We build packing lines for food and household-goods plants, and our lines will need about 400 palletizing robot arms a year.
Each arm takes rows of closed cartons off a conveyor and stacks them on pallets. It comes with a vacuum gripper and whatever it needs to stand on.

1. Rated load: 180 kg, gripper included, at 3195 mm from the swing axis.
2. Rows weigh up to 110 kg and are up to 1.2 m long. Carton sizes change several times a day without retooling. Either half of a row must be released alone.
3. Carton tops lie between 0.8 and 2.4 m above the floor, and 1.6 to 2.4 m from the swing axis. Cartons stay level.
4. Swing: at least 165° each way. Cartons turn at least 300° each way.
5. Pace: 400 rows an hour, conveyor and pallet a quarter turn apart, three shifts a day.
6. Everything that touches the floor stays within 1.3 x 1.3 m, on a concrete floor.
7. The arm alone weighs at most 1250 kg. Our trucks lift it on forks 140 wide and 60 thick, 550 mm between centres.
8. Our other grippers must fit. They have twelve M12 screws on a 125 mm circle, an 80 mm spigot, and a 10 mm pin on that circle midway between two screws.
9. We supply the control cabinet: 400 V servo outputs, 24 V, RS-485 and an earth bond. These and 6 bar air arrive at one place on the arm's foot.
10. Protection: IP65.
11. Loss of air or power must not drop the load at once. Mechanical end stops on the three main axes must stop the rated load from full speed.
12. Price aim: €32,000 each at this volume, without the cabinet.

# The design

**What hangs on the arm, and how far out**

With the arm stretched level, 180 kg hangs 2.85 m from the shoulder: 180 x 9.81 x 2.85 = 5.0 kNm. I budget 240 kg for the lower arm, 100 for the forearm and 85 for the wrist. They add 5.5 kNm, so the shoulder sees 10.5 kNm. About the swing axis the same masses make some 3,240 kg m².

The links follow from the reach: 350 mm from swing axis to shoulder, 1350 and 1220 mm arms, and 280 mm from wrist to flange. With the lower arm at its limit, 5° above level, that gives 350 + 1345 + 1220 + 280 = 3195 mm.

**How high it stands, and what keeps the cartons level**

The suction face lies 427 mm below the wrist pivot. An arm on the floor has its shoulder at 675 mm. At 2.4 m height it would reach only 2.04 m out. On a 1.7 m stand the forearm could not get down to 0.8 m. A 1.4 m table serves all four corners of the working area.

| Choice | Taken | Weighed against it | Why that loses |
|---|---|---|---|
| Structure | jointed arm on a table | gantry | its legs stand outside 1.3 m |
| Level flange | driven wrist axis | parallelogram rods | feasible, but adds two long rods, an elbow triangle and their bearings |
| Balancing | gas-loaded cylinder | counterweight | 9.2 kNm at 0.6 m needs 1,560 kg |
| | | coil spring | about 60 kg of wire at 700 MPa |
| Suction | foam pad with a valve per cell | separate cups | must be moved when cartons change |

**Taking weight off the shoulder**

The shoulder drive holds 6.8 kNm for good, less than the 10.5 needed. So a cylinder pulls on a crank of 215 mm. Bore 70 and rod 40 leave 2,592 mm². At 174 bar that is 45 kN, and at a 204 mm lever it gives 9.2 kNm at full reach. The motor keeps 1.3 kNm there after a quick move; once the gas has cooled to 91 x 1.8 / 1.13 = 145 bar, it keeps 2.8. With the arm leaning fully back it keeps about 4 kNm, because the cylinder then pulls the other way. The most, about 6 kNm, comes with the lower arm out, the forearm folded back under it and the gripper empty: the weights then make only some 3 of the cylinder's 9.2 kNm. Two 1-litre accumulators hold the gas. Both eyes run on spherical roller bearings, so the rod is hardly bent.

**Five drives**

| Axis | Holds at rest, kNm | Rated / peak, kNm | Speed, °/s |
|---|---|---|---|
| A1 swing | – | 4.9 / 12.3 | 105 |
| A2 shoulder | up to 6 | 6.8 / 17.5 | 107 |
| A3 elbow | 4.1 | 4.9 / 12.3 | 114 |
| A5 wrist | 0.6 | 1.2 / 3.0 | 173 |
| A6 tool | – | 0.7 / 2.1 | 242 |

A1 to A3 each have the same type of 10.5 kW motor, which serves the price and the spares shelf. At full speed the elbow has 25 x 193 x 0.8 = 3.9 kNm for good, slightly less than it holds at rest, so long fast moves draw on its overload. So do the shoulder's, with 4.3 kNm against up to 6.

The reducers are bought cycloidal units whose own bearings carry the joints. A1's must take about 12.5 kNm of tilting at rest; the supplier has to confirm this. The shoulder's 15 M16 output screws hold 15 x 110 kN x 0.12 x 0.111 m = 22 kNm by friction, above the 17.5 peak.

**Iron near the shoulder, aluminium at the tip**

A kilogram at the wrist costs the shoulder 25 Nm. The forearm and wrist frame are therefore aluminium. The mass limit leaves room for iron in the base, column and lower arm, where it is stiffer and cheaper. Taken as a box, the lower arm's waist sees 6.1 kNm / 620 cm³ = 10 MPa at rest, so stiffness governs there.

| Pieces | Material | Process at 400 a year | What it asks of the shape |
|---|---|---|---|
| Base, column, link arm | ductile iron | cored sand castings, milled | 2° draft, 3 mm stock on machined faces |
| Forearm, wrist frame | aluminium A356 | the same | deep threads for the reducers |
| Pinions, centre gears | 16MnCr5 | hobbed, hardened, ground | plain hubs |
| Tool flange | 42CrMo4 | turned, drilled | round |
| Balancer barrel, rod, rod bush | S355, hardened shaft steel, phosphor bronze | turned | round |
| Table | S235 plate, S355 tube | cut, sawn, welded | square cuts |
| Panel, cable shelf, hose carrier | S235, S355 | laser cut, carrier bent | flat blanks |
| Gripper bodies, rails | aluminium 6063-T6 | extruded, sawn, drilled | one section throughout |

The table is not machined after welding. The base's four pads are shimmed instead, which saves a large set-up.

**Cables and air through turning joints**

A1 and A6 are hollow. Cables twist along 570 mm of A1's axis: 185° / 0.57 m = 325° a metre. The motor wires are therefore loose PTFE cores in a sleeve. The air hose ends in a swivel and does not twist. At A6 a bought rotary union with slip ring passes air and signals. Conduit loops cross shoulder and elbow, clamped on both sides. All supplies enter at one panel behind the base.

**Holding cartons of any size**

The two pads have 54 cells of 58 mm. At half a bar they hold 54 x 3,278 mm² x 0.05 MPa = 8.85 kN, against 1.3 kN for 130 kg. An uncovered cell's ball shuts at 11 l/min. All 27 in a body need 297 l/min, half of what its two ejectors draw. Two separate bodies let half a row go. The ejectors suck unless their valves are powered, and non-return valves close if the air fails.

**Stopping a runaway swing**

A fixed pin would end the swing at 170°. I let it slide 86 mm each way, which gives 186°, so places behind the arm can be reached from either side. Past that it folds a steel tube. The arm carries ½ x 3,240 x 1.83² = 5.4 kJ and the motor's rotor about 1 kJ. The tube takes 87 kN x 74 mm = 6.4 kJ.

**Putting it together and looking after it**

The A1 reducer goes under the column, and both go onto the base. The lower arm, forearm and bench-built wrist follow, then the converter box, motors, balancer, panel and cables. The table is anchored first and a crane sets the arm on its two pins. A 300 mm hole in the table's top reaches the lower cable clamp. Each axis has a capped feeler for zeroing, and each gear room has filling and drain plugs.

**Check against the brief**

- 180 kg at 3195 mm: met in geometry and holding torque; the bearings await the supplier's figures.
- Rows: mass and length met, 130 kg left beside an estimated 50 kg gripper, which is 1.31 m long. Halves release separately. The grip on porous cartons and half-covered cells is to be tested.
- Working area: met; the suction face gets down to about 0.62 m at both radii, and at 2.4 m height it reaches 3.09 m out. Level cartons: met, the wrist turns from -106° to -21° for them, within its -150° to 32.5°.
- Swing and turn: met, 185° and 350°.
- Pace: to be tested. A quarter turn takes about 1.4 s, and I plan 8 s a cycle against 9.
- Three shifts: to be tested. With legs of 120 x 120 x 10 I estimate 26 MPa of stress range at the foot welds in the hardest cycle, against an endurance limit of 26.5. EN 1993-1-9 asks for a factor of 1.35 where a failure is grave, which leaves 19.6. The legs are therefore 150 x 150 x 12.5, and their foot welds a quarter thicker than the smaller legs would have. That gives 1.25² = 1.56 times the section and 1.25³ = 1.95 times the bending strength, so at most 26 / 1.56 = 17 MPa is left. Rails and ties are larger in the same measure, as stiffer legs alone would draw more bending to their feet. The table weighs about 1000 kg. The life of the reducers and the balancer's seals isn't shown; their suppliers have to work it out.
- Floor: met, the feet span 1180 mm. The hold of their M20 anchors is still to be worked out for the buyer's concrete.
- Mass: met, 1093 kg by estimate. Fork slots: met, 168 x 76 mm, 556 apart.
- Gripper face: met, twelve M12 threads on 125 mm, an 80 mm recess and a 10 mm pin hole midway between two of them. Supplies: met as to the one place on the foot. But five brakes and four gripper valves need switched 24 V, and two vacuum switches need inputs; the buyer has still to confirm that the cabinet has these.
- IP65: to be tested.
- Holding on loss of air or power: to be tested. The arm hangs on its motors' brakes, whose order must yet ask for the 6,000 / 213 = 28 Nm that the shoulder needs.
- End stops: A1 missed if the drive still pushes, and otherwise to be tested; its tube has no margin and counts on the drive being off, and the pin's foot runs out to 50 + 86 + 74 = 210 mm over a floor that ends at 165. Peak torque would add 12.3 kNm x 0.235 rad = 2.9 kJ, 9.3 in all, so a stronger tube must take 11 kJ, over a floor that reaches as far as the foot and is sunk for the folds. That means 11 kJ / 74 mm = 149 kN, for which the pin, its guide, the lug and the shoulder's bearings must still be checked. A2 and A3 missed. The shoulder carries about 4.4 kJ at full speed, and its motor's rotor about 1 more. Its buffer, even if squeezed by 12 mm at the peak torque's 17.5 / 0.241 = 73 kN, takes at most 0.9. I have the controller slow these axes near their ends, and buffers are changed after a crash. Both axes still need crush tubes or dampers that take the full energy with the drive pushing; their stroke has to be worked out. Past the shoulder's outer limit the balancer's rod has only 14 mm left, or 4°, and the 3195 mm has nothing to spare, so a longer forearm must make up the reach that the stroke costs; the working area is then to be checked again.
- Price: not costed; quotes must settle it before release. Sand castings, one type of large motor for three axes, iron in the lower arm and a table left as welded serve it.

The model that follows doesn't have the stronger swing stop or the new shoulder and elbow stops with their longer forearm yet. I won't release it before both are in.

design.py (build123d, millimetres) builds the pieces and their assembly, and ends with product, the parts list, where each made piece names the folder of its shop programs. Its other words: bodies: what moves as one, the first standing still; joins: how the copies of a body hold; joints: a tree, each at 0 in the pose drawn; flexible: thin and springy; rattles: tumbles in a closed room; stops: copies that meet at the end of a range; loops: pins that close a linkage; couples: gears, screws, belts and cables; followers: pushed along until they touch; springs: their two ends; order: each copy with the way it comes from, and how far; show: about six seconds of the product at work; stands: false if it is held, hung or bolted down; mounted: what a wall, door or bench holds; pushed: stays until it is moved on; in_place: wound, tied or threaded where it sits; yearly: how many are made in a year; spec: the ratings, loads, sizes and flows of such a product; turn: leaves its place by turning; drives: what moves each axis; tools: tool points with their payload; unit: two parts of one bought reducer or screw; harnesses: wires and cables with their ends, holds and runs, cut to length. Part 1 of 6:

FILE: design.py
"""Five-axis palletizing robot, 180 kg at 3195 mm, on a welded table, with a vacuum area gripper."""
import math
from bisect import bisect
from collections import namedtuple
from functools import cache
from itertools import accumulate, zip_longest
from types import SimpleNamespace

from build123d import *


# ---------------------------------------------------------------- axes; in each link x runs outward and y to the robot's left
SHOULDER_X, SHOULDER_Z = 350, 675
LINK_LONG, FOREARM_LONG = 1350, 1220
FLANGE_X, FLANGE_Z = 280, -250
A1_AT, A2_AT, A3_AT, A6_AT = 34, -116.5, 93, 48  # A1 counts from the base's front, which looks to -y
A5_AT = -(A2_AT + A3_AT)  # keeps the flange level
A1_RANGE, A2_RANGE, A3_RANGE, A5_RANGE, A6_RANGE = (-185, 185), (-140, -5), (0, 155), (-150, 32.5), (-350, 350)

# ---------------------------------------------------------------- shop standards
STOCK, DRAFT, CAST_FILLET, EDGE_BREAK = 3, 2, 5, 0.3
LEAD_IN, PRESS_FIT, PILOT_PLAY, PILOT_DEEP, DRILL_POINT, K_FACTOR = 1, 0.03, 0.06, 8, 140, 0.38
PITCH = {3: 0.5, 4: 0.7, 5: 0.8, 6: 1, 8: 1.25, 10: 1.5, 12: 1.75, 16: 2, 20: 2.5, 24: 3}  # ISO 261
CLEAR = {3: 3.4, 4: 4.5, 5: 5.5, 6: 6.6, 8: 9, 10: 11, 12: 13.5, 16: 17.5, 20: 22, 24: 25}  # ISO 273
CAP_HEAD = {3: 5.5, 4: 7, 5: 8.5, 6: 10, 8: 13, 10: 16, 12: 18, 16: 24}  # ISO 4762
CAP_KEY = {3: 2.5, 4: 3, 5: 4, 6: 5, 8: 6, 10: 8, 12: 10, 16: 14}
Screw = namedtuple("Screw", "m long")  # class 10.9, torqued; those under M10, the pivot and tool screws and the rod's threads get threadlocker, the earth screws none
Bolts = namedtuple("Bolts", "count m circle long")
Stud = namedtuple("Stud", "d high m long pitch", defaults=(None,))  # a round body on a thread
Ring = namedtuple("Ring", "bore d wide")
ORing = namedtuple("ORing", "bore cord")
SQUEEZED, LIP_PRESS, SEAL_TIGHT = 0.8, 0.6, 0.3  # what is left of an O-ring's cord; how far a shaft spreads a seal's lip; a seal's oversize to DIN 3760
BIG_PLUG, SMALL_PLUG = Stud(21, 4, 16, 12, 1.5), Stud(14, 3, 10, 8, 1)  # DIN 908
DIAMOND_LAND, DIAMOND_PLAY = {6: 1, 10: 1.5, 20: 4}, 0.06  # by diameter; a flattened pin only clocks, and takes 0.2 of error in its distance from the pilot or round pin
WASHERS = {8: Ring(8.4, 16, 1.6), 10: Ring(10.5, 20, 2), 12: Ring(13, 24, 2.5)}  # ISO 7089, 300 HV, under heads that bear on aluminium

# ---------------------------------------------------------------- end stops: each buffer lies flat on a cast horn and is struck square, so its screws carry nothing
Buffer = namedtuple("Buffer", "long wide thick plate screw screw_at")
Stops = namedtuple("Stops", "buffer r y faces horn")  # a face is (angle, way it looks); a horn reaches so many degrees behind it
BIG_BUFFER, SMALL_BUFFER, OVERRUN = Buffer(50, 40, 30, 6, Screw(6, 16), 14), Buffer(32, 24, 20, 4, Screw(4, 12), 8), 1  # degrees beyond the range
A2_STOPS = Stops(BIG_BUFFER, 241, -36, [(15, 1), (-96, -1)], 28)
A3_STOPS = Stops(BIG_BUFFER, 219, -148, [(156, 1), (327, -1)], 28)
A5_STOPS = Stops(SMALL_BUFFER, 145, 4, [(157, -1), (200.5, 1)], 0)

# ---------------------------------------------------------------- zeroing
# A spring holds each cartridge's feeler back. The probe takes the cap's place and presses the feeler onto the next link's pin, whose notch marks the zero.
ZERO_POSE = {"A1": 0, "A2": -90, "A3": 90, "A5": 0, "A6": 0}
A1_ZERO, A6_ZERO = (22, 40), (-9, -90)  # height over the reducer's output face, angle
A2_ZERO, A3_ZERO, A5_ZERO = (228, 150), (176, 0), (138, -45)  # radius, angle
ZERO_REACH, ZERO_EAR = 23, (24, 10)  # from a cartridge's seat to its pin's; width and thickness of the ear that holds it
CARTRIDGE, CARTRIDGE_NOSE, CARTRIDGE_CAP, CARTRIDGE_ROOM = Stud(16, 6, 12, 13, 1), Stud(12, 0, 12, 8, 1), (15, 17), (8, 20)
FEELER_D, FEELER_TIP, FEELER_HEAD, FEELER_TRAVEL, FEELER_PLAY, E_CLIP = 5, 5, (10, 2), 4, 0.05, Ring(3.2, 7, 0.6)
FEELER_SPRING, SPRING_FREE, SPRING_COILS = Ring(6, 7, 14), 18, 6
GAUGE_PIN, GAUGE_HEAD, GAUGE_NOTCH = (6, 6), (14, 4), 1.5

# ---------------------------------------------------------------- cycloidal reducers, measured from the output face inward
Reducer = namedtuple("Reducer", "d body long nose flange hub bore case out dowel ratio rated grams")
A1_GEAR = Reducer(486, 410, 143, 35, 135, 370, 110, Bolts(18, 16, 448, 55), Bolts(18, 16, 310, 50), 10, 47, 4900, (38000, 300, 3600, 48000, 8500, 950, 2400))
A2_GEAR = Reducer(370, 304, 120, 14, 110, 300, 0, Bolts(20, 12, 274, 45), Bolts(16, 16, 222, 50), 10, 213, 7000, (21000, 300, 4000, 28000, 6500, 950, 700))
A3_GEAR = Reducer(333, 280, 110, 14, 60, 240, 0, Bolts(16, 12, 310, 65), Bolts(12, 16, 190, 50), 10, 193, 4900, (12500, 150, 1700, 17500, 3600, 550, 2100))
A5_GEAR = Reducer(218, 176, 80, 12, 42, 150, 0, Bolts(12, 8, 200, 40), Bolts(12, 10, 116, 40), 6, 121, 1200, (3900, 45, 520, 5200, 1100, 100, 450))
A6_GEAR = Reducer(226, 184, 82, 7, 33, 150, 65, Bolts(12, 8, 208, 45), Bolts(12, 8, 104, 25), 6, 27, 950, (4400, 50, 680, 3200, 950, 8, 780))
NOTCH_WIDE, NOTCH_ROOF = 34, 32  # screw notches round the A1 case
SCALLOP_D, SCALLOP_DEEP, SCALLOP_HIGH, A1_DRAIN = 100, 20, 28, 240  # under the ribs between the notches, but for those with the lug, the cartridge and the drain
RING_PINS, CRANKS, CASE_CORD, FLANGE_ROOM, GEAR_EFFICIENCY = 40, 3, 3, 3, 0.8
Teeth = namedtuple("Teeth", "module wheel pinion wide web sleeve screws hub long washer bolt")
A1_TEETH = Teeth(2.5, 108, 24, 28, 12, 150, Bolts(8, 8, 132, 25), 50, 59, Ring(13, 42, 5), Screw(12, 30))
A6_TEETH = Teeth(1.5, 106, 26, 16, 8, 90, Bolts(8, 4, 80, 16), 33, 58, Ring(6.6, 26, 4), Screw(6, 16))
DRAW_BOLTS = {"A2": Screw(12, 40), "A3": Screw(12, 130), "A5": Screw(8, 25)}  # through an input gear into its motor's shaft
BACKLASH, WHEEL_PILOT, SLEEVE_GAP, SET_SCREW = 0.08, 3, 4, Screw(6, 6)  # backlash of each wheel, in modules
A1_TUBE, A6_TUBE, TUBE_TIGHT = Ring(100, 110, 220), Ring(50, 65, 160), 0.06
SEAL_CONE, A1_NECK, A6_NECK = 15, (104.6, 0), (60, 13)  # degrees; the cones that spread the seals' lips end in these necks
A1_SEAL, A6_SEAL = Ring(110, 130, 12), Ring(65, 80, 8)  # DIN 3760

# ---------------------------------------------------------------- servo motors; flanges to IEC 60072, keys to DIN 6885
# A motor gives its stall torque for good at rest, and its rated torque at its rated speed, which no axis needs all of; volts are per 1000 rpm.
Motor = namedtuple("Motor", "side long spigot shaft shaft_long centre flange bolts key hole seal stall torque rpm volts amps kg")
BIG_MOTOR = Motor(190, 270, 180, 32, 58, Screw(12, 28), 16, Bolts(4, 12, 215, 35), (10, 3), 72, ORing(80, 3), 40, 25, 4000, 80, 16, 28)
A5_MOTOR = Motor(140, 220, 130, 24, 50, Screw(8, 19), 12, Bolts(4, 10, 165, 30), (8, 3), 52, ORing(60, 3), 13, 9, 4000, 80, 7, 13)
A6_MOTOR = Motor(108, 220, 95, 19, 50, Screw(6, 16), 10, Bolts(4, 8, 115, 25), (6, 2.5), 52, ORing(60, 3), 8, 5.3, 4500, 70, 5, 8)
SHAFT_SHOULDER = (6, 5)  # so much wider than the shaft, and so far out of the flange
SPIGOT_HIGH, SOCKET_D, SOCKET_OFF, SOCKET_APART, SOCKET_BACK, MOTOR_CAP = 3.5, 26, 24, 20, 62, 30
MOTOR_SEAM = 1  # where the end shield and the brake's housing meet the stator's

# ---------------------------------------------------------------- table
TABLE_HIGH = 1400
TABLE_SIDE, TABLE_THICK, LEG_AT, LEG, LEG_WALL, RAIL_HIGH, TIE_DOWN = 1180, 30, 470, 150, 12.5, 150, 600
TIE_HIGH, RAIL_WALL = 100, 10
LOW_RAIL_Z = 250  # a second frame of rails takes the legs' bending off the welds at the feet
FOOT_SIDE, FOOT_THICK, ANCHOR_AT = 240, 25, 90  # for M20 chemical anchors
HAND_HOLE, HAND_HOLE_Y = 300, 110  # under the cable set's clamp in the base

# ---------------------------------------------------------------- base
BASE_SIDE, BASE_FOOT, BASE_CORNER, BASE_WALL, BASE_RELIEF = 830, 32, 45, 14, 4
BASE_PAD, BASE_PAD_AT, BASE_BOLT_AT, BASE_BOLT, BASE_SEAT = 140, 335, (378, 302), Screw(24, 60), 30
BASE_PIN, PIN_SHANK, BASE_PIN_AT, BASE_WASHER = (20, 50), (16, 26), 345, Ring(25, 44, 4)
CLAMP_HOLE, BASE_CLAMP_AT = 6.6, (220, 392)  # hold it on the machine's table
BRIDGE_FRONT = [(-402, 20), (402, 20), (378, 166), (190, 186), (-190, 186), (-378, 166)]
BRIDGE_SIDE = [(-272, 10), (272, 10), (212, 196), (-212, 196)]
FORK_SLOT, FORK_X, FORK_Z = (168, 76), 278, 112
CONE_FOOT, CONE_TOP, CONE_HIGH = 690, 480, 180
NECK_D, NECK_TOP, NECK_PLATE = 404, 205, 27
A1_FACE = NECK_TOP - PILOT_DEEP
FRONT_RECESS, FRONT_RECESS_Y = [(-115, 58), (115, 58), (85, 190), (-85, 190)], -262
TRUNK_WIDE, TRUNK_FOOT, TRUNK_TOP, TRUNK_Y, TRUNK_MOUTH, TRUNK_Z, TRUNK_CLAMP_Y = 330, 342, 175, 400, (270, 84), 104, 192  # cable trunk behind the base
PANEL, PANEL_SCREW, PANEL_SCREW_AT, GASKET = (320, 136, 4), Screw(6, 16), (148, 56), 1
MOTOR_SOCKET, MOTOR_SOCKET_CUT, MOTOR_SOCKET_AT, MOTOR_SOCKET_HOLES, SOCKET_SCREW = (140, 43, 29), (112, 34), (0, 16), (65, 16), Screw(4, 8)  # size 24B
DATA_SOCKET, TOOL_SOCKET, AIR_INLET = Stud(26, 24, 20, 10, 1.5), Stud(20, 16, 16, 10, 1.5), Stud(24, 22, 20, 16, 1.5)
DATA_SOCKET_AT, TOOL_SOCKET_AT, AIR_INLET_AT = (-20, -22), (20, -22), (-110, 0)
# The junction box shuts the sockets' backs in, between the panel's gasket and a filled gland
JUNCTION, JUNCTION_ROOM, JUNCTION_FLOOR, JUNCTION_CORNER = (172, 80, 78), (140, 70), 12, 11
JUNCTION_SCREW, JUNCTION_SCREW_AT, JUNCTION_GLAND = Screw(5, 16), (78, 28), Stud(35, 30, 32, 10, 1.5)
# The earth stud is screwed through the panel and locked by its first nut; the bond goes between the washers under the second
EARTH_AT, EARTH_STUD, EARTH_NUT, CONTACT_WASHER = (110, -20), Screw(8, 30), (13, 6.8), Ring(8.4, 15, 0.8)
BASE_EARTH_AT = [(-90, 175), (90, 175)]  # bare seats in the base's roof, for the stud's strap and the link arm's wire
# Drag stop of A1. The lug pushes the pin along, and past 186 degrees into a tube that folds at a mean 87 kN or more:
# 6.4 kJ in 74 mm, for the 5.4 kJ of the loaded arm at full speed and 1 kJ of the rotor
STOP_Y, STOP_TRAVEL, STOP_PIN, STOP_FOOT, STOP_PLAY = 315, 86, (40, 48, 106), (100, 72, 45), 0.2
STOP_GUIDE, STOP_SCREW, STOP_SCREW_AT, STOP_DOWEL, STOP_DOWEL_AT = (570, 132, 57), Screw(12, 60), ((45, 51), (135, 51)), (16, 40), (90, 51)
STOP_SLOT_LONG = 18  # the second dowel stands in a slot that points at the first, square to the blow, so both bear it
CRUSH_TUBE, CRUSH_SCREW, CRUSH_SCREW_AT, CRUSH_TRIGGER = Ring(36, 45, 125), Screw(6, 55), 7, (12, 14)  # two holes near the struck end start the first fold
FOLD_ROOM, FOLD_ROOM_AT = (56, 52, 12), 152  # sunk in the base under each tube, whose folds swell to 61; the guide is open above them
STOP_LUG, LUG_WIDE = [(230, 39), (335, 39), (335, 78), (268, 92), (230, 132)], 60  # cast on the A1 case; from its output face

# ---------------------------------------------------------------- column; outlines are (x, z), but those of the deck and the shelf (x, y)
COLUMN_FOOT = A1_FACE + A1_GEAR.flange
DOME = [(243, 358), (218, 383, 80), (170, 425, 90), (90, 440), (0, 440)]
CHEEK_RIM = [(555, 675), (528, 778), (453, 853), (350, 880), (240, 850), (130, 778), (20, 706), (-110, 672), (-280, 653), (-425, 646),
             (-498, 592), (-445, 518), (-340, 445), (-220, 378), (-60, 358), (110, 356), (245, 368), (365, 428), (468, 500), (532, 580)]
CHEEK_FACE = [(515, 675), (495, 760), (437, 826), (350, 853), (245, 828), (145, 757), (35, 690), (-45, 660), (-105, 636), (-145, 608),
              (-158, 570), (-148, 528), (-122, 490), (-76, 464), (0, 455), (115, 458), (235, 472), (345, 496), (435, 534), (495, 596)]
CHEEK_LEVELS = [(-55, 0.05), (0, 0), (62, 0.05), (118, 0.2), (162, 0.43), (190, 0.71), (200, 1)]
CHEEK_Y, COLUMN_WALL = CHEEK_LEVELS[-1][0], 14
MOTOR_RECESS = [(503, 680), (460, 787), (345, 836), (215, 780), (143, 650), (185, 545), (320, 517), (453, 561)]
DECK_Z, LEDGE_Z, SCOOP_X, SCOOP_Y, SCOOP_R = 395, 476, 95, 142, 50
DECK_WELL = [(SCOOP_X - 4, -290), (SCOOP_X - 4, SCOOP_Y - 4), (-70, SCOOP_Y - 4), (-267, 100), (-267, -290)]
DECK_SCOOP = [(SCOOP_X, -300), (SCOOP_X, SCOOP_Y), (-190, SCOOP_Y), (-385, 50), (-385, -300)]
TAIL_WINDOW = [(-65, 604), (-365, 580), (-290, 498), (-165, 462)]
TAIL_X, TAIL_Z, TAIL_BOSS, TAIL_ROOT, TAIL_RAMP = -440, 588, 88, 101, [(-312, 470), (-400, 556), (-400, 470)]
TAIL_KEEL, KEEL_WIDE = [(-220, 336), (-220, 400), (-430, 540), (-452, 522), (-290, 338)], 122  # leads the balancer's pull into the drum
TAIL_POCKET, TAIL_POCKET_AT, TAIL_CORE = (100, 56), (-466, 17), (42, 108)
A2_FACE, A2_GAP_Y, A2_MOTOR_Y, JOINT_GAP, SHOULDER_HUB = -100, -62, 50, 4, 400
A1_MOTOR_X, A1_MOTOR_Z = -A1_TEETH.module * (A1_TEETH.wheel + A1_TEETH.pinion) / 2, 405
A1_PLUGS, BIG_PLUG_AT, SMALL_PLUG_AT = [(-20, -95), (-20, 95)], 112, 80
CABLE_PORT, CABLE_PORT_AT = 90, (112, 620)  # from the deck into the cheek
RISER_Z, RISER_POST = 700, Stud(13, 55, 8, 12)  # the cables twist over the 570 below this clamp
SWIVEL, SWIVEL_SOCKET, SWIVEL_AT = Stud(26, 28, 22, 10, 1.5), (19, 24), (42, 530)  # the air hose turns in it instead of twisting
SWIVEL_ANGLE, SWIVEL_WIDE, SWIVEL_SCREW, SWIVEL_SCREW_AT = (70, 50, 6), 50, Screw(6, 16), [(-15, 32), (15, 32)]
SHELF_PAD, SHELF_X, SHELF_Z, SHELF_THICK, SHELF_SCREW, SHELF_SCREW_AT = (48, 112), -284, 436, 10, Screw(10, 25), (-36, 0, 36)
SHELF = [(-269, 52), (-303, 52), (-303, -66), (-494, -66), (-494, -240), (-330, -440), (-269, -440)]
SHELF_CLAMPS = [(-295, -135), (-295, -380)]
RATING_PLATE, RATING_PLATE_AT = (100, 75, 1), (55, 615)
DRESS_SCREW, CHEEK_HOLES, CROWN_HOLE = Screw(8, 12), [(35, -555), (8, -555)], (335, 90, 878)  # threads for the user's dress packs
DOME_PAD, DOME_PAD_Y = [(-246, 342), (-170, 342), (-170, 388), (-246, 388)], 140

# ---------------------------------------------------------------- link arm: rows of (x, y0, y1, z0, z1, fullness)
LINK_ROWS = [(-186, -158, -104, -48, 48, 3), (-160, -172, -100, -108, 108, 3.2), (-100, -198, -100, -167, 167, 3.6), (0, -252, -106, -196, 196, 4),
             (120, -326, -132, -190, 190, 4.5), (240, -378, -165, -169, 169, 4.5), (400, -408, -188, -146, 146, 4.5), (650, -422, -202, -124, 124, 4.5),
             (900, -405, -200, -116, 116, 4.5), (1100, -368, -186, -123, 123, 4.5), (1250, -328, -176, -140, 140, 4.5), (1350, -298, -172, -148, 148, 4),
             (1430, -272, -172, -124, 124, 3.6), (1475, -256, -174, -78, 78, 3.2), (1492, -244, -180, -36, 36, 3)]
LINK_PANEL = [(170, -338, -300, -120, 120, 6), (260, -389, -320, -112, 112, 6), (400, -414, -345, -98, 98, 6), (650, -428, -360, -80, 80, 6),
              (900, -411, -345, -72, 72, 6), (1100, -373, -310, -74, 74, 6), (1200, -335, -290, -78, 78, 6)]  # raised on the outer face
LINK_BARS, LINK_BAR = [(260, -388, -17), (1070, -380, 14)], (20, 14, 110)  # x, y, slope
LINK_WALL, LINK_FLOOR = 11, 25
LINK_ROOT_WALLS = (20, 20, 20, 14)  # at the hollow's first rows, where the arm's moment goes round the bowl into the hub
ROOT_HUB, ROOT_BOWL, ELBOW_HUB, ELBOW_BOWL = 410, 264, 312, 228
ROOT_DRUM, ELBOW_DRUM = [(205, -131, 40), (160, -175)], [(156, -211, 40), (120, -246)]  # (radius, y) where the hubs run into the arm
A3_FACE, A3_GAP_Y, A3_MOTOR_Y = -166, -150, 70
ROOT_Y, ELBOW_Y = A2_GAP_Y - JOINT_GAP, A3_GAP_Y - JOINT_GAP
LINK_CLAMP_AT = [(-50, -55), (-50, 55)], [(45, -45), (45, 45)]  # holes in the bowls' floors that hold it on the machine
CORE_HOLE, CORE_HOLE_X = 52, 895
EARTH_SCREW, EARTH_SCREW_AT, EARTH_PAD = Screw(6, 10), [(-58, 0)], (22, 8)
CRANK_X, CRANK_Z, CRANK_BOSS, CRANK_EAR, CRANK_END = 10, 215, 76, 29, -140
BALANCER_Y, FORK_GAP, FORK_SWEEP = -245, 60, [(-110, -67), (36, -55), (170, 62), (-110, 62)]
FORK_RIM = [(340, 118), (200, 192), (70, 250), (0, 266), (-42, 222), (-20, 160), (90, 132), (220, 104)]
FORK_FACE = [(290, 126), (190, 178), (68, 236), (4, 252), (-28, 220), (-10, 174), (92, 146), (210, 118)]
FORK_LEVELS = [(-302, 1), (-294, 0.45), (-276, 0.08), (-240, 0), (-200, 0.15), (-172, 1)]
HORN_FOOT, STRIKER_FOOT, STRIKER_SPREAD = (-106, -68), (-203, -173), 17  # from y to y; degrees

# ---------------------------------------------------------------- forearm; it and the wrist frame are tempered to T6, and hold their reducers by 2.4 diameters of thread or more
FOREARM_ROWS = [(-163, -95, 35, -40, 44, 3), (-140, -108, 55, -94, 100, 3.4), (-85, -114, 72, -146, 146, 3.8), (0, -116, 92, -168, 165, 4),
                (140, -116, 116, -140, 158, 4), (300, -122, 102, -114, 140, 4), (550, -136, 68, -98, 120, 4), (800, -150, 30, -96, 105, 4),
                (1020, -162, -10, -102, 102, 4), (1130, -166, -32, -110, 108, 4), (1220, -164, -38, -115, 115, 3.8), (1280, -158, -40, -98, 98, 3.5),
                (1316, -148, -44, -62, 62, 3.2), (1330, -136, -52, -28, 28, 3)]
FOREARM_RIDGE, RIDGE_Z = [(120, 0, 126, -42, 62, 5), (300, -10, 111, -48, 48, 5), (480, -30, 83, -58, 32, 5), (680, -60, 42, -68, 14, 5)], 70
FOREARM_WALL, FOREARM_HUB, TIP_HUB, TIP_BOWL, TIP_FLOOR = 11, 352, 244, 146, 20
FOREARM_DRUM, TIP_DRUM = [(176, -50, 40), (131, 0)], [(122, -71, 30), (87, -106)]
MOTOR_SEAT, MOTOR_WALL, MOTOR_STEP_X = 262, 32, 138
REAR_HORN, REAR_HORN_Y = [(-60, 150), (-165, 172), (-228, 108), (-150, -30)], (-112, -66)
CABLE_MOUTH, CABLE_MOUTH_AT = (130, 60), (330, 0)
A5_FACE, A5_GAP_Y, A5_MOTOR_Y = -36, -22, 78
TIP_Y = A5_GAP_Y - JOINT_GAP
FOREARM_HORN_FOOT, TIP_BOSS_Y, DRESS_BOSSES = (-146, -80), -44, [(190, -60, 160), (190, 60, 160)]

# ---------------------------------------------------------------- wrist frame and flange
HEAD_D, HEAD_TOP, A5_MOTOR_SEAT, A5_MOTOR_TURN = 250, -92, 198, -45
TOOL_FLANGE, TOOL_PILOT, TOOL_BOLTS, TOOL_PIN, FLANGE_RIM = Ring(60, 160, 22), 80, Bolts(12, 12, 125, 35), 10, 4
A6_FACE = FLANGE_Z + TOOL_FLANGE.wide
HEAD_UNDER = A6_FACE + A6_GEAR.flange
A6_MOTOR_Y, A6_MOTOR_Z = A6_TEETH.module * (A6_TEETH.wheel + A6_TEETH.pinion) / 2, -82
A6_MOTOR_BOSS = [(0, -178), (22, -178), (70, -130, 45), (70, A6_MOTOR_Z + STOCK), (0, A6_MOTOR_Z + STOCK)]
WEB_RIM = [(112, 8), (50, 20), (-40, -25), (-66, -88), (20, -146), (130, -184), (230, -189), (305, -172), (305, -120), (215, -100), (158, -58)]
WEB_FACE = [(106, -12), (60, -5), (0, -40), (-5, -90), (50, -134), (135, -166), (225, -174), (285, -162), (285, -126), (210, -114), (150, -70)]
WEB_LEVELS = [(-16, 0), (30, 0.05), (72, 0.15), (100, 0.39), (113, 0.71), (117, 1)]
WEB_POCKET = [(22, -128), (135, -168), (205, -170), (205, -116), (150, -72), (118, -36), (86, -92)]
A5_LUG, A5_LUG_THICK = [(100, 0), (163, 0), (163, 16), (100, 58)], (16, 10)
A6_PLUGS = [(-45, -50), (45, -50)]

# ---------------------------------------------------------------- counterbalancer, from its rear pivot along the rod
EYE_D, EYE_NECK, EYE_LONG, EYE_THICK, EYE_SHOULDER = 100, 50, 85, 40, 72
EYE_BEARING, EYE_RACE = Ring(40, 80, 28), 48  # spherical rollers, which let the overhung rear pin bend; drawn as two rings
PIVOT_HEAD, PIVOT_LONG, PIVOT_SCREW, PIVOT_PLAY, SPACER = (58, 8), 122, Screw(12, 150), 0.03, Ring(40.2, 88, 12.8)
CRANK_SLEEVE = Ring(40, 50, 33)  # slides in the fork's outer ear, so that the pin clamps the bearing and leaves the fork unbent
ROD_D, ROD_END, ROD_END_SEAL, RELIEF_R = 40, Stud(40, 0, 24, 30, 2), ORing(20, 3), 1  # eye and piston are drawn to the shoulders with 300 Nm; the rod then turns to suit the fork
BARREL, BARREL_SCREWS, BARREL_SEAL, BARREL_MOUTH = Ring(70, 120, 323), Bolts(8, 8, 100, 35), ORing(72, 3), (73, 4)  # the piston goes in at the foot's end, through a cone
# The rear eye is cast on the barrel's foot, whose unevenly spaced screws fit the barrel only at the cylinder's turn.
BARREL_FLOOR, REAR_EYE_LONG, REAR_EYE_LUG, BARREL_SCREW_AT = 20, 81, (102, 36), (45, 75)
BARREL_SPIGOT, BREATHER, BREATHER_WAY, BREATHER_AT = 10, Stud(12, 12, 10, 8, 1), 5, 28
PISTON_HIGH, PISTON_D, ROD_LONG, SPANNER_HOLE, SPANNER_AT = 34, 69.5, 353, (6, 8), 26
PISTON_GROOVE, GLIDE_RING, PISTON_SEAL = (54.5, 6.3), Ring(64.2, 69.96, 6.1), ORing(54, 5.7)  # ISO 7425-1; the O-ring only presses the glide ring out
GUIDE_BAND, GUIDE_BAND_AT = Ring(66.94, 69.94, 5.6), 3
HEAD_BLOCK, HEAD_WING, HEAD_SCREW, OIL_WAY, OIL_WAY_Z, PORT_SEAT = (120, 50), (298, 44), Screw(8, 65), 10.5, 18, (24, 1)  # ports to ISO 9974-1
ROD_BUSH, BUSH_FLANGE, BUSH_SCREWS, BUSH_SEAL = Ring(40.08, 56, 24), (86, 10), Bolts(8, 6, 74, 20), ORing(58, 3)  # comes out forward with both its seals
ROD_SEAL, ROD_GROOVE, ROD_WIPER = Ring(40, 50, 8), (-9, 8.2), Ring(40, 50, 7)  # the groove's start and length
ACCUMULATOR, ACCUMULATOR_AT, CYLINDER_TURN = Stud(126, 195, 18, 14, 1.5), 127, -8  # turned on its foot, to clear the column's dome
GAUGE, GAUGE_AT, BURSTING_DISC, WING_PLUG = Stud(50, 28, 10, 9, 1), 95, Stud(18, 14, 10, 9, 1), Stud(17, 3, 12, 8, 1.5)
FILLING_COUPLING, FULL_STROKE_BAR = Stud(16, 28, 12, 8, 1.5), 174  # 1.8 l of gas at 91 bar with the rod in, 0.67 l less with it out; it pulls 23 to 45 kN
BARREL_Z, EYE_STACK, EYE_LIP = REAR_EYE_LONG + BARREL_FLOOR, EYE_BEARING.wide + 2 * SPACER.wide, (EYE_THICK - EYE_BEARING.wide) / 2
HEAD_Z = BARREL_Z + BARREL.wide

# ---------------------------------------------------------------- cable fittings and the resolver converter
CONDUIT, CONDUIT_D, BUNDLE_D, CORES_D, SIGNAL_CABLE, TOOL_CABLE = 48, 63.4, 22, 20, 5.4, 5.7  # the bundle is gripped with the hose in the clamps, and without it in the gland
CLAMP, CLAMP_HIGH, CLAMP_SCREW, CLAMP_SCREW_AT = (30, 112, 12), 40, Screw(8, 20), 46
ROOT_CLAMP, ELBOW_CLAMP, FOREARM_CLAMP = (14, -240, 48), (1325, -262, -45), (0, -85, 182)  # on the link arm: x, y, slope
BRACKET_TO, BRACKET_THICK, BRACKET_RADIUS, BRACKET_SCREW = (50, 54, 118), 8, 10, Screw(8, 20)  # from the forearm's pad to the clamp over the elbow
SADDLE, SADDLE_SCREW = (30, 14, 10), Screw(5, 12)
FOREARM_SADDLES = [(420, -75, 135), (690, -90, 116), (960, -110, 108)]
WRIST_SADDLE, RAIL_SADDLES, DECK_SADDLES = (190, -50, HEAD_TOP), (550, 340), [(76, 78, DECK_Z), (76, -78, DECK_Z)]
AIR_HOSE, EJECTOR_HOSE, TOOL_LINES, WRIST_LINES = 12, 8, 18, 13  # across
CARRIER, CARRIER_Y, CARRIER_KNEE, CARRIER_RISE, CARRIER_RADIUS, CARRIER_SCREWS = (305, 36, 8), -260, 165, 18, 18, [(FLANGE_X - 14, -104), (FLANGE_X + 14, -104)]  # the spiral hose hangs on it
COIL_D, COIL_TURNS, COIL_PITCH, COIL_START, TIE_SLOT = 140, 11, 22, 34, (8, 8)
TIE_POST = Stud(14, 110, 8, 12)
UNION, UNION_SEAT, UNION_SPIGOT, UNION_GAP, UNION_PORTS, UNION_TURN, UNION_OUTLETS = Ring(30, 58, 66), 51, 14, 6, (20, 46), 245, (-10, 10)  # air and signals cross A6 in it
UNION_TAB, UNION_POST, UNION_SCREW = (62, 16, 1), Stud(10, 30, 6, 10), Screw(6, 10)  # its springy torque arm
BOX, BOX_AT, BOX_WALL, BOX_FLOOR, BOX_POST, BOX_CORNER, LID_THICK = (124, 174, 36), (-432, -153), 5, 8, 16, 6, 4
BOX_SCREW, LID_SCREW, GLAND, GLAND_PITCH, GLAND_Z = Screw(6, 20), Screw(4, 12), Stud(16.7, 22, 12, 8, 1.5), 22, 20
BOARD, BOARD_CORNER, BOARD_X, BOARD_HOLES, BOARD_SPACER, BOARD_SCREW = (76, 138, 1.6), 6, -17, (18, 64), Stud(5.5, 6, 3, 4), Screw(3, 5)
BOARD_PORTS = ["A1", "A2", "data", "A3", "A5", "A6"]  # J1 to J6, each behind its gland
HEADER_PITCH, HEADER_DEEP, HEADER_PEG, HEADER_PEG_AT = 3, 9.2, 3, (4.32, 2.35)  # Micro-Fit 43045

# ---------------------------------------------------------------- gripper, from the flange's face down
ADAPTER, ADAPTER_SPIGOT, ADAPTER_BORE, ADAPTER_CORNER, ADAPTER_SUNK = (400, 180, 30), 6, 40, 12, 10
GRIP_RAIL, GRIP_RAIL_Y, T_SLOT, T_SLOT_AT = (1200, 40, 60), 70, (8, 3, 18, 11), 15
ADAPTER_SCREW, ADAPTER_SCREW_AT, RAIL_SCREW, RAIL_SCREW_AT = Screw(8, 100), (-180, -140, 140, 180), Screw(8, 80), (-516, -476, 476, 516)  # 25 Nm, 18 kN
BODY_SLOT, NUT_BAR = (10, 10.5, 17, 20.5), (639, 16, 8)  # a tapped steel bar fills each T-slot from cap to cap, so no thread can slide away
BODY, BODY_WALL, BODY_FLOOR, BODY_RIB, BODY_RIB_Y = (640, 240, 66), 6, 10, 24, 55
CAP_THICK, CAP_SCREW, CAP_SCREW_AT = 6, Screw(4, 16), [(y, z) for y in (-88, 88) for z in (-6, -60.5)]
BODY_X, BODY_TOP = BODY[0] / 2 + GASKET + CAP_THICK + 1, -ADAPTER[2] - GRIP_RAIL[2]
VALVE_GRID, VALVE_ROOM, VALVE_SEAT, VALVE_BALL, VALVE_SLOT = (70, 70, 9, 3), (6, 6), 2.5, 5, (10, 2)  # ball valves that shut at 11 l/min, all 27 at half of a body's suction
SHEET_THICK, FOAM_THICK, FOAM_CELL = 1, 20, (58, 10)  # at half a bar of vacuum the 54 cells hold 8.8 kN
EJECTOR, EJECTOR_Y, EJECTOR_AT, EJECTOR_SCREW, EJECTOR_SCREW_AT, VALVE_SCREW_AT = (92, 26, 44), -103, (-110, 110), Screw(4, 55), 24, 36
EJECTOR_PORT, AIR_WAY, EJECTOR_SEAL, BLOW_OFF_SEAL, PORT_Z, NIPPLE, NIPPLE_D, BLOW_OFF_AT = 19.5, 8, ORing(20, 2), ORing(14, 2), 9, 12, 14, 21
SILENCER, CHECK_VALVE, VACUUM_GAUGE = Stud(18, 22, 10, 6, 1), Stud(19, 18, 18, 6, 1), (56, 22, 16)
EXHAUST, EXHAUST_Z, VACUUM_WAY = Stud(25, 60, 20.955, 10, 1.814), 30, 15  # G1/2; suction and exhaust each lose under 1 kPa in this bore
VALVE_PORTS = [(10, 14), (-16, 32)]  # x and height of the air elbow and the socket on top of the valve block


# ---------------------------------------------------------------- features
CUT, KEEP, ASIDE = Mode.SUBTRACT, Mode.INTERSECT, Mode.PRIVATE
MIDDLE = ((0, 0),)

# Machined features stand on a plane that lies in the finished face and looks out of the metal.
Facing = namedtuple("Facing", "name plane d high spots", defaults=(STOCK + 1, MIDDLE))
Bore = namedtuple("Bore", "name plane d depth lead spots", defaults=(0, MIDDLE))  # a fit has a lead-in, or None where no cutter reaches
Pocket = namedtuple("Pocket", "name plane long wide r depth")
Slotted = namedtuple("Slotted", "name plane long wide depth")
Drilled = namedtuple("Drilled", "name plane d depth spots", defaults=(MIDDLE,))
Reamed = namedtuple("Reamed", "name plane d depth spots chip_room point", defaults=(MIDDLE, 2, DRILL_POINT))
Tapped = namedtuple("Tapped", "name plane d depth spots pitch", defaults=(MIDDLE, None))


def top(x=0, y=0, z=0):
    return Plane((x, y, z), (1, 0, 0), (0, 0, 1))


def under(x=0, y=0, z=0):
    return Plane((x, y, z), (1, 0, 0), (0, 0, -1))


def left(x=0, y=0, z=0):
    return Plane((x, y, z), (1, 0, 0), (0, 1, 0))


def right(x=0, y=0, z=0):
    return Plane((x, y, z), (1, 0, 0), (0, -1, 0))


def ahead(x=0, y=0, z=0):
    return Plane((x, y, z), (0, 1, 0), (1, 0, 0))


def behind(x=0, y=0, z=0):
    return Plane((x, y, z), (0, 1, 0), (-1, 0, 0))


def flipped(plane):
    return Plane(plane.origin, plane.x_dir, -plane.z_dir)


def spun(plane, angle):
    return Plane(plane.location * Rot(0, 0, angle))


def polar(r, angle, about=(0, 0)):
    return about[0] + r * math.cos(math.radians(angle)), about[1] + r * math.sin(math.radians(angle))


def on_rim(hub, d, angle):
    """A plane that looks out of a round hub, so many degrees from its x axis."""
    turn = spun(hub, angle)
    return Plane(turn.origin + turn.x_dir * (d / 2), turn.z_dir, turn.x_dir)


def on_face(hub, r, angle):
    """A plane in a hub's face, whose x axis looks away from the middle."""
    return Plane(spun(hub, angle).location * Pos(r, 0))


def circle_of(bolts, off=0.5):
    """A bolt circle that starts so many pitches off the x axis."""
    return [polar(bolts.circle / 2, (k + off) * 360 / bolts.count) for k in range(bolts.count)]


def corners(x, y):
    return [(x, y), (-x, y), (-x, -y), (x, -y)]


def disc(plane, d, start, end, spots=MIDDLE, mode=Mode.ADD, bore=0):
    with BuildSketch(plane.offset(start)) as sketch:
        with Locations(*spots):
            Circle(d / 2)
            if bore:
                Circle(bore / 2, mode=CUT)
    return extrude(sketch.sketch, end - start, dir=plane.z_dir, mode=mode)


def slab(plane, long, wide, start, end, r=0, spots=MIDDLE, mode=Mode.ADD, taper=0):
    with BuildSketch(plane.offset(start)) as sketch:
        with Locations(*spots):
            RectangleRounded(long, wide, r) if r else Rectangle(long, wide)
    return extrude(sketch.sketch, end - start, dir=plane.z_dir, taper=taper, mode=mode)


def prism(plane, outline, start, end, r=0, mode=Mode.ADD, taper=0):
    with BuildSketch(plane.offset(start)) as sketch:
        Polygon(*outline, align=None)
        if r:
            fillet(sketch.vertices(), r)
    return extrude(sketch.sketch, end - start, dir=plane.z_dir, taper=taper, mode=mode)


def drafted(parting, outline, down, up, r):
    """A block with draft both ways from a mould's parting; its outline runs counterclockwise."""
    for plane, points, high in ((flipped(parting), [(u, -v) for u, v in outline[::-1]], down), (parting, outline, up)):
        if high:
            prism(plane, points, 0, high, r, taper=DRAFT)


def hexagon(plane, flats, start, end, mode=Mode.ADD):
    with BuildSketch(plane.offset(start)) as sketch:
        RegularPolygon(flats / 2, 6, major_radius=False)
    return extrude(sketch.sketch, end - start, dir=plane.z_dir, mode=mode)


def turned(plane, profile, mode=Mode.ADD):
    """Revolves a half section of (radius, height) or (radius, height, corner radius) about the plane's normal."""
    with BuildSketch(Plane(plane.origin, plane.x_dir, -plane.y_dir)) as sketch:
        Polygon(*[p[:2] for p in profile], align=None)
        for r, z, corner in (p for p in profile if len(p) == 3):
            fillet(sketch.vertices().sort_by_distance((r, z, 0))[0], corner)
    return revolve(sketch.sketch, Axis(plane.origin, plane.z_dir), mode=mode)


def bowl(floor, d, deep):
    """A round cored room with a fillet at its floor."""
    return turned(floor, [(0, 0), (d / 2, 0, CAST_FILLET), (d / 2, deep), (0, deep)])


def pitch_of(hole):
    return hole.pitch or PITCH[hole.d]


def pilot_of(hole):
    """Diameter and full depth of the drill that opens a hole."""
    if isinstance(hole, Tapped):
        return round(hole.d - pitch_of(hole) + 0.01, 1), hole.depth + 2 * pitch_of(hole)
    if isinstance(hole, Reamed):
        return round(hole.d, 1) - 0.25, hole.depth + hole.chip_room
    return hole.d, hole.depth


def half_section(cut):
    r = cut.d / 2
    if isinstance(cut, Facing):
        return [(0, 0), (r, 0), (r, cut.high), (0, cut.high)]
    if isinstance(cut, Bore):
        mouth = [(r, -cut.lead), (r + cut.lead, 0)] if cut.lead else [(r, 0)]
        return [(0, -cut.depth), (r, -cut.depth), *mouth, (0, 0)]
    drill, deep = pilot_of(cut)
    wall = dict.fromkeys([(drill / 2, -deep), (drill / 2, -cut.depth), (r, -cut.depth)])
    return [(0, -deep - drill / 2 / math.tan(math.radians(getattr(cut, "point", DRILL_POINT) / 2))), *wall, (r, 0), (0, 0)]


def machine(cuts):
    """Takes facings, bores, pockets, slots and holes out of the part that is being built."""
    for cut in cuts:
        if isinstance(cut, Pocket):
            slab(cut.plane, cut.long, cut.wide, -cut.depth, 0, cut.r, mode=CUT)
        elif isinstance(cut, Slotted):
            with BuildSketch(cut.plane) as slot:
                SlotOverall(cut.long, cut.wide)
            extrude(slot.sketch, -cut.depth, mode=CUT)
        else:
            tool = turned(Plane.XY, half_section(cut), ASIDE)
            with Locations(*[cut.plane.location * Pos(*spot) for spot in cut.spots]):
                add(tool, mode=CUT)


def screw_holes(name, plane, screw, grip, spots=MIDDLE):
    """Blind tapped holes for screws that first pass through grip."""
    pitch = getattr(screw, "pitch", None)
    return Tapped(name, plane, screw.m, screw.long - grip + 1.5 * (pitch or PITCH[screw.m]), spots, pitch)


def port_holes(name, plane, stud, wall, spots=MIDDLE):
    """Holes that are tapped right through a wall."""
    pitch = getattr(stud, "pitch", None)
    return Tapped(name, plane, stud.m, wall + 2 * (pitch or PITCH[stud.m]), spots, pitch)


def seal_recess(plane, ring, spots=MIDDLE):
    return Bore("O-ring recess", plane, ring.bore + 2 * ring.cord, SQUEEZED * ring.cord, 0, spots)


def motor_seat(plane, motor):
    return [Bore("motor pilot", plane, motor.spigot + PILOT_PLAY, SPIGOT_HIGH + 0.1, 0.5), seal_recess(plane.offset(-SPIGOT_HIGH), motor.seal),
            screw_holes("motor screws", plane, motor.bolts, motor.flange, circle_of(motor.bolts))]


def carrier_seat(face, gear, pilot, floor):
    """Pilot, dowel hole and screw holes for a reducer's output; the dowel takes the circle's first place."""
    dowel, *screws = circle_of(gear.out)
    return [Bore("carrier pilot", face.offset(pilot), gear.hub + PILOT_PLAY, pilot, LEAD_IN), Drilled("carrier screws", face, CLEAR[gear.out.m], floor + STOCK + 1, screws),
            Reamed("carrier dowel", face, gear.dowel, gear.dowel + 1, [dowel])]


def motor_way(seat, motor, wall):
    """Bored right through with the motor's pilot; the set-up for the far side takes its zero from it."""
    return Bore("motor way", seat.offset(-SPIGOT_HIGH), motor.hole, wall - SPIGOT_HIGH + 1, None)


def carrier_screw_seats(face, gear, floor):
    head = WASHERS[gear.out.m].d if gear is A5_GEAR else CAP_HEAD[gear.out.m]
    return Facing("screw seats", flipped(face.offset(-floor)), head + 2, STOCK + 1, [(x, -y) for x, y in circle_of(gear.out)[1:]])


def section(x, y0, y1, z0, z1, n):
    """A full oval across x whose halves lean in from the parting at z = 0; n is 2 for an ellipse, 6 for nearly square."""
    y, half, halves = (y0 + y1) / 2, (y1 - y0) / 2, []
    for high in (z1, z0):
        lean = min(math.tan(math.radians(DRAFT)) * abs(high), 0.6 * half)
        turns = [k * math.pi / 400 for k in range(401)]
        rise = [abs(math.sin(t)) ** (2 / n) if 0 < k < 400 else 0 for k, t in enumerate(turns)]
        fine = [Vector(x, y + (half - lean * r) * math.copysign(abs(math.cos(t)) ** (2 / n), math.cos(t)), high * r) for t, r in zip(turns, rise)]
        run = [0, *accumulate((b - a).length for a, b in zip(fine, fine[1:]))]
        spots = [(bisect(run, s := run[-1] * k / 12) - 1, s) for k in range(1, 12)]
        points = [fine[0], *(fine[i] + (fine[i + 1] - fine[i]) * ((s - run[i]) / (run[i + 1] - run[i])) for i, s in spots), fine[-1]]
        ways = [Vector(0, -lean, way * high).normalized() * (run[-1] / 12) for way in (1, -1)]
        halves.append(Edge.make_spline(points, ways, parameters=list(range(13)), scale=False))
    return Wire(halves)


def even(rows, count):
    """Rows at even steps, on curves that pass through the given ones and never overshoot them."""
    steps = [math.hypot(b[0] - a[0], max(abs(v - u) for u, v in zip(a[1:5], b[1:5]))) for a, b in zip(rows, rows[1:])]
    rates = [[(v - u) / h for u, v in zip(a, b)] for a, b, h in zip(rows, rows[1:], steps)]
    slopes = [rates[0], *([2 * p * q / (p + q) if p * q > 0 else 0 for p, q in zip(a, b)] for a, b in zip(rates, rates[1:])), rates[-1]]
    out = []
    for i in range(count):
        s, k = i * sum(steps) / (count - 1), 0
        while k < len(steps) - 1 and s > steps[k]:
            s, k = s - steps[k], k + 1
        t, h = s / steps[k], steps[k]
        out.append([(1 + 2 * t) * (1 - t) ** 2 * a + t * (1 - t) ** 2 * h * p + t * t * (3 - 2 * t) * b + t * t * (t - 1) * h * q
                    for a, b, p, q in zip(rows[k], rows[k + 1], slopes[k], slopes[k + 1])])
    return out


def flowing(rows, wall=0, first_walls=()):
    """A smooth solid along x through rows of (x, y0, y1, z0, z1, n), or the room inside its wall; the first rows may have walls of their own."""
    rows = [(x, y0 + t, y1 - t, z0 + t, z1 - t, n) for (x, y0, y1, z0, z1, n), t in zip_longest(rows, first_walls, fillvalue=wall)]
    return Solid.make_loft([section(*row) for row in even(rows, 2 * len(rows))])


def closed_curve(outline, y):
    """A smooth curve through (x, z) points, in spans of four."""
    count = len(outline)
    points = [Vector(x, y, z) for x, z in outline]
    whole = Edge.make_spline(points, periodic=True, parameters=list(range(count + 1)))
    slope = [Vector(whole.geom_adaptor().DN(k, 1)) for k in range(count + 1)]
    spans = [(k, min(k + 4, count)) for k in range(0, count, 4)]
    return Wire([Edge.make_spline((points * 2)[a:b + 1], [slope[a], slope[b]], parameters=list(range(b - a + 1)), scale=False) for a, b in spans])


def pillow(rim, face, levels, wall=0):
    """A smooth solid along y whose side view shrinks from the rim to the face; levels are (y, share of the way)."""
    wires = []
    for y, share in levels:
        line = [Vector(a) + (Vector(b) - Vector(a)) * share for a, b in zip(rim, face)]
        inward = [Vector(0, 0, 1).cross(line[(k + 1) % len(line)] - line[k - 1]).normalized() for k in range(len(line))]
        squeeze = wall * (1 - 2 * (y - levels[0][0]) / (levels[-1][0] - levels[0][0]))
        wires.append(closed_curve([tuple(p + n * wall)[:2] for p, n in zip(line, inward)], y + squeeze))
    return Solid.make_loft(wires)


# ---------------------------------------------------------------- faces and hole patterns that two pieces share
A1_OUT, A2_OUT, A3_OUT, A5_OUT, A6_OUT = top(z=A1_FACE), left(y=A2_FACE), left(LINK_LONG, A3_FACE), left(FOREARM_LONG, A5_FACE), top(z=TOOL_FLANGE.wide)
A1_CASE, A2_CASE, A3_CASE, A5_CASE, A6_CASE = A1_OUT, left(SHOULDER_X, A2_FACE, SHOULDER_Z), left(y=A3_FACE), left(y=A5_FACE), top(FLANGE_X, 0, A6_FACE)
A1_SEAT, A2_SEAT = spun(top(A1_MOTOR_X, 0, A1_MOTOR_Z), 90), spun(left(SHOULDER_X, A2_MOTOR_Y, SHOULDER_Z), 180)  # x points to a motor's sockets
A3_SEAT, A5_SEAT, A6_SEAT = spun(left(y=A3_MOTOR_Y), -90), spun(left(y=A5_MOTOR_Y), A5_MOTOR_TURN), spun(top(FLANGE_X, A6_MOTOR_Y, A6_MOTOR_Z), 180)
DECK, HEAD, SHELF_SEAT, PANEL_SEAT, STOP_SEAT = top(z=A1_MOTOR_Z), top(FLANGE_X, 0, HEAD_TOP), top(z=SHELF_Z), spun(left(0, TRUNK_Y, TRUNK_Z), 180), top(0, STOP_Y, TRUNK_TOP)
TAIL_SEAT, CRANK_PAD = right(TAIL_X, BALANCER_Y + EYE_STACK / 2, TAIL_Z), right(CRANK_X, BALANCER_Y + EYE_STACK / 2, CRANK_Z)
CRANK_SEAT = right(CRANK_X, BALANCER_Y - FORK_GAP / 2 - CRANK_EAR, CRANK_Z)
ROOT_INSIDE, TIP_INSIDE = right(y=A2_FACE - LINK_FLOOR - EARTH_PAD[1]), right(FOREARM_LONG, A5_FACE - TIP_FLOOR)
BASE_BOLTS = corners(*BASE_BOLT_AT) + corners(*BASE_BOLT_AT[::-1])
BASE_PINS = corners(BASE_PIN_AT, BASE_PIN_AT)[::2]
PANEL_SCREWS = corners(*PANEL_SCREW_AT) + [(0, PANEL_SCREW_AT[1]), (0, -PANEL_SCREW_AT[1])]
SHELF_SCREWS = [(SHELF_X, y) for y in SHELF_SCREW_AT]
CLAMP_SCREWS = [(0, CLAMP_SCREW_AT), (0, -CLAMP_SCREW_AT)]
BIG_PLUGS, SMALL_PLUGS = [(0, BIG_PLUG_AT), (0, -BIG_PLUG_AT)], [(0, SMALL_PLUG_AT), (0, -SMALL_PLUG_AT)]
STOP_SCREWS, STOP_DOWELS, STOP_GRIP = [spot for at in STOP_SCREW_AT for spot in corners(*at)], corners(*STOP_DOWEL_AT)[::3], STOP_GUIDE[2] - STOP_SCREW.m - 1
# Seats on a reducer count from its output face: both of A1's, and that of A6's cartridge.
CARTRIDGE_SEATS = {"A1": on_rim(top(z=A1_ZERO[0]), A1_GEAR.hub + 2 * ZERO_REACH, A1_ZERO[1]), "A2": on_face(right(y=A2_GAP_Y - ZERO_REACH), *A2_ZERO),
                   "A3": on_face(right(LINK_LONG, A3_GAP_Y - ZERO_REACH), *A3_ZERO), "A5": on_face(right(FOREARM_LONG, A5_GAP_Y - ZERO_REACH), *A5_ZERO),
                   "A6": on_rim(top(z=A6_ZERO[0]), TOOL_FLANGE.d + 2 * ZERO_REACH, A6_ZERO[1])}

GAUGE_PIN_SEATS = {"A1": on_rim(top(z=A1_ZERO[0]), A1_GEAR.hub, A1_ZERO[1] + ZERO_POSE["A1"] - 90),
                   "A2": on_face(spun(right(SHOULDER_X, A2_GAP_Y, SHOULDER_Z), -ZERO_POSE["A2"]), *A2_ZERO), "A3": on_face(spun(right(y=A3_GAP_Y), ZERO_POSE["A3"]), *A3_ZERO),
                   "A5": on_face(spun(right(y=A5_GAP_Y), ZERO_POSE["A5"]), *A5_ZERO), "A6": on_rim(A6_OUT.offset(A6_ZERO[0]), TOOL_FLANGE.d, A6_ZERO[1] - ZERO_POSE["A6"])}
# The faces that the buffers land on, each in its own link.
A2_ANVILS = [(angle - end + way * OVERRUN, way) for (angle, way), end in zip(A2_STOPS.faces, A2_RANGE)]
A3_STRIKER = [angle - end + way * OVERRUN for (angle, way), end in zip(A3_STOPS.faces, A3_RANGE)]
A5_LUGS = [(angle + end + way * OVERRUN, way) for (angle, way), end in zip(A5_STOPS.faces, A5_RANGE)]
TIE_POST_AT = [(0, -22)]


def sloped(x, y, slope):
    """Seat of a conduit clamp in the link arm; x runs along the conduit."""
    return Plane((x, y, 0), (*polar(1, slope), 0), (*polar(1, slope - 90), 0))


TRUNK_SEAT = spun(under(0, TRUNK_CLAMP_Y, A1_FACE - NECK_PLATE - STOCK), 90)
RISER_SEAT = Plane((SCOOP_X, 0, RISER_Z), (0, 0, 1), (-1, 0, 0))
SWIVEL_SEAT = Plane((SCOOP_X, 0, SWIVEL_AT[1]), (0, 1, 0), (-1, 0, 0))  # y points down the wall
BASE_EARTH_SEAT, BASE_EARTHS = under(z=TRUNK_SEAT.origin.Z + 1), [(x, -y) for x, y in BASE_EARTH_AT]
ROOT_SEAT, ELBOW_SEAT, FOREARM_SEAT = sloped(*ROOT_CLAMP), sloped(*ELBOW_CLAMP), spun(top(*FOREARM_CLAMP), 90)
SHELF_SEATS = [top(x, y, SHELF_Z + SHELF_THICK) for x, y in SHELF_CLAMPS]


def clamp_holes(seat):
    return screw_holes("conduit clamp", seat, CLAMP_SCREW, CLAMP[2], CLAMP_SCREWS)


def saddle_hole(place):
    return screw_holes("cable saddle", top(*place), SADDLE_SCREW, 3)


def zero_ear(seat, reach, start, end, mode=Mode.ADD):
    """A round-ended ear that runs so far back into its hub."""
    wide = ZERO_EAR[0]
    slab(seat, reach + wide, wide, start, end, wide / 2 - 0.5, [(-reach / 2, 0)], mode)


def cartridge_seat(axis):
    seat = CARTRIDGE_SEATS[axis]
    return [Facing("cartridge seat", seat, ZERO_EAR[0] + 2), port_holes("cartridge", seat, CARTRIDGE, ZERO_EAR[1])]


def gauge_pin_seat(axis):
    seat = GAUGE_PIN_SEATS[axis]
    return [Facing("gauge pin seat", seat, ZERO_EAR[0] + 6), Reamed("gauge pin", seat, GAUGE_PIN[0], GAUGE_PIN[1] + 1)]


def rim_pin_hole(axis):
    return Reamed("gauge pin", GAUGE_PIN_SEATS[axis], GAUGE_PIN[0], GAUGE_PIN[1] + 0.5, chip_room=0, point=118)


def stop_radii(stops):
    return stops.r - stops.buffer.long / 2, stops.r + stops.buffer.long / 2


def buffer_seats(stops, x=0):
    turns = [(on_face(right(x, stops.y), stops.r, angle), way) for angle, way in stops.faces]
    return [Plane(turn.origin, turn.x_dir, turn.y_dir * way).offset(-stops.buffer.thick) for turn, way in turns]


def buffer_screws(buffer):
    return [(buffer.screw_at, 0), (-buffer.screw_at, 0)]


def buffer_holes(stops, x=0):
    return [screw_holes("buffer screws", seat, stops.buffer.screw, stops.buffer.plate, buffer_screws(stops.buffer)) for seat in buffer_seats(stops, x)]


def mirrored(outline, way):
    return [(u, way * v) for u, v in outline][::way]


def horns(stops, hub, foot, mode=Mode.ADD):
    """The cast horns behind an axis' buffers, each on a foot that runs into the hub."""
    (inner, outer), buffer = stop_radii(stops), stops.buffer
    tip, ends = [polar(outer, -0.6 * stops.horn), (outer + 2, -buffer.thick)], (stops.y - buffer.wide / 2, stops.y + buffer.wide / 2, sum(foot) / 2)
    for angle, way in stops.faces:
        for root, back, (y0, y1) in ((hub / 2 - 12, 1.5 * stops.horn, foot), (inner - 2, stops.horn, (min(ends), max(ends)))):
            prism(spun(right(), angle), mirrored([polar(root + 8, -back), *tip, (root, -buffer.thick)], way), -y1, -y0, 3, mode)


def pivot_seat(seat, deep, lead):
    """Bore for a balancer pin, with a thread in its floor."""
    return [Bore("pin bore", seat, EYE_BEARING.bore, deep, lead), screw_holes("pin screw", seat.offset(-deep), PIVOT_SCREW, PIVOT_HEAD[1] + PIVOT_LONG + 1)]


# ---------------------------------------------------------------- base
@cache
def base_skin():
    with BuildPart() as bridge:
        prism(right(), BRIDGE_FRONT, -BASE_SIDE / 2, BASE_SIDE / 2)
        fillet(bridge.edges().filter_by(Axis.Y).filter_by_position(Axis.Z, FORK_Z, NECK_TOP), 34)
        prism(ahead(), BRIDGE_SIDE, -BASE_SIDE / 2, BASE_SIDE / 2, mode=KEEP)
        fillet([e for e in bridge.edges() if abs(e.center().Y) > NECK_D / 4 and e.center().Z > BASE_FOOT], 8)
    with BuildPart() as skin:
        slab(top(), BASE_SIDE, BASE_SIDE, BASE_RELIEF, BASE_FOOT, BASE_CORNER, taper=DRAFT)
        fillet(skin.edges().group_by(Axis.Z)[-1], 6)
        slab(under(), BASE_PAD, BASE_PAD, -BASE_RELIEF, STOCK, 36, corners(BASE_PAD_AT, BASE_PAD_AT), taper=DRAFT)
        add(bridge.part)
        turned(top(), [(0, 10), (CONE_FOOT / 2, 10), (CONE_TOP / 2, CONE_HIGH, 20), (NECK_D / 2 + 2, CONE_HIGH + 12, 6), (NECK_D / 2, NECK_TOP + STOCK), (0, NECK_TOP + STOCK)])
        prism(right(), [(-TRUNK_FOOT / 2, 10), (TRUNK_FOOT / 2, 10), (TRUNK_WIDE / 2, TRUNK_TOP + STOCK), (-TRUNK_WIDE / 2, TRUNK_TOP + STOCK)], -TRUNK_Y - STOCK, -NECK_D / 3, 12)
        fillet(skin.faces().filter_by(Plane.XY).filter_by_position(Axis.Z, BASE_FOOT - 1, BASE_FOOT + 1)[0].inner_wires()[0].edges(), CAST_FILLET)
    return skin.part


@cache
def base_rooms():
    """Fork slots, the recess in front, and the hollows underneath."""
    roof, side, out = A1_FACE - NECK_PLATE - STOCK, FORK_X - FORK_SLOT[0] / 2 - BASE_WALL, BASE_SIDE / 2 + 30
    with BuildPart() as pockets:
        slab(top(), FORK_SLOT[0] + 18, 2 * (BRIDGE_SIDE[1][0] - 2 * BASE_WALL - 4), -40, FORK_Z - FORK_SLOT[1] / 2 - BASE_WALL, 20, [(FORK_X + 9, 0), (-FORK_X - 9, 0)])
        fillet(pockets.edges().group_by(Axis.Z)[-1], CAST_FILLET)
    with BuildPart() as rooms:
        turned(top(), [(0, -40), (CONE_FOOT / 2 - 30, -40), (CONE_FOOT / 2 - 30, BASE_FOOT), (CONE_TOP / 2 - 8, roof, 10), (0, roof)])
        slab(top(y=FRONT_RECESS_Y + BASE_WALL + out), 2 * side, 2 * out, -40, roof, 20, mode=KEEP)
        disc(top(), A1_TUBE.bore, roof, NECK_TOP)
        disc(top(), A1_GEAR.hub - 2 * STOCK, A1_FACE + STOCK, NECK_TOP + 30)
        slab(PANEL_SEAT, *TRUNK_MOUTH, -TRUNK_Y, out - TRUNK_Y, 12)
        slab(right(z=FORK_Z), *FORK_SLOT, -out, out, 22, [(FORK_X, 0), (-FORK_X, 0)])
        add(pockets.part)
        prism(right(), FRONT_RECESS, -FRONT_RECESS_Y, out, 12)
    return rooms.part
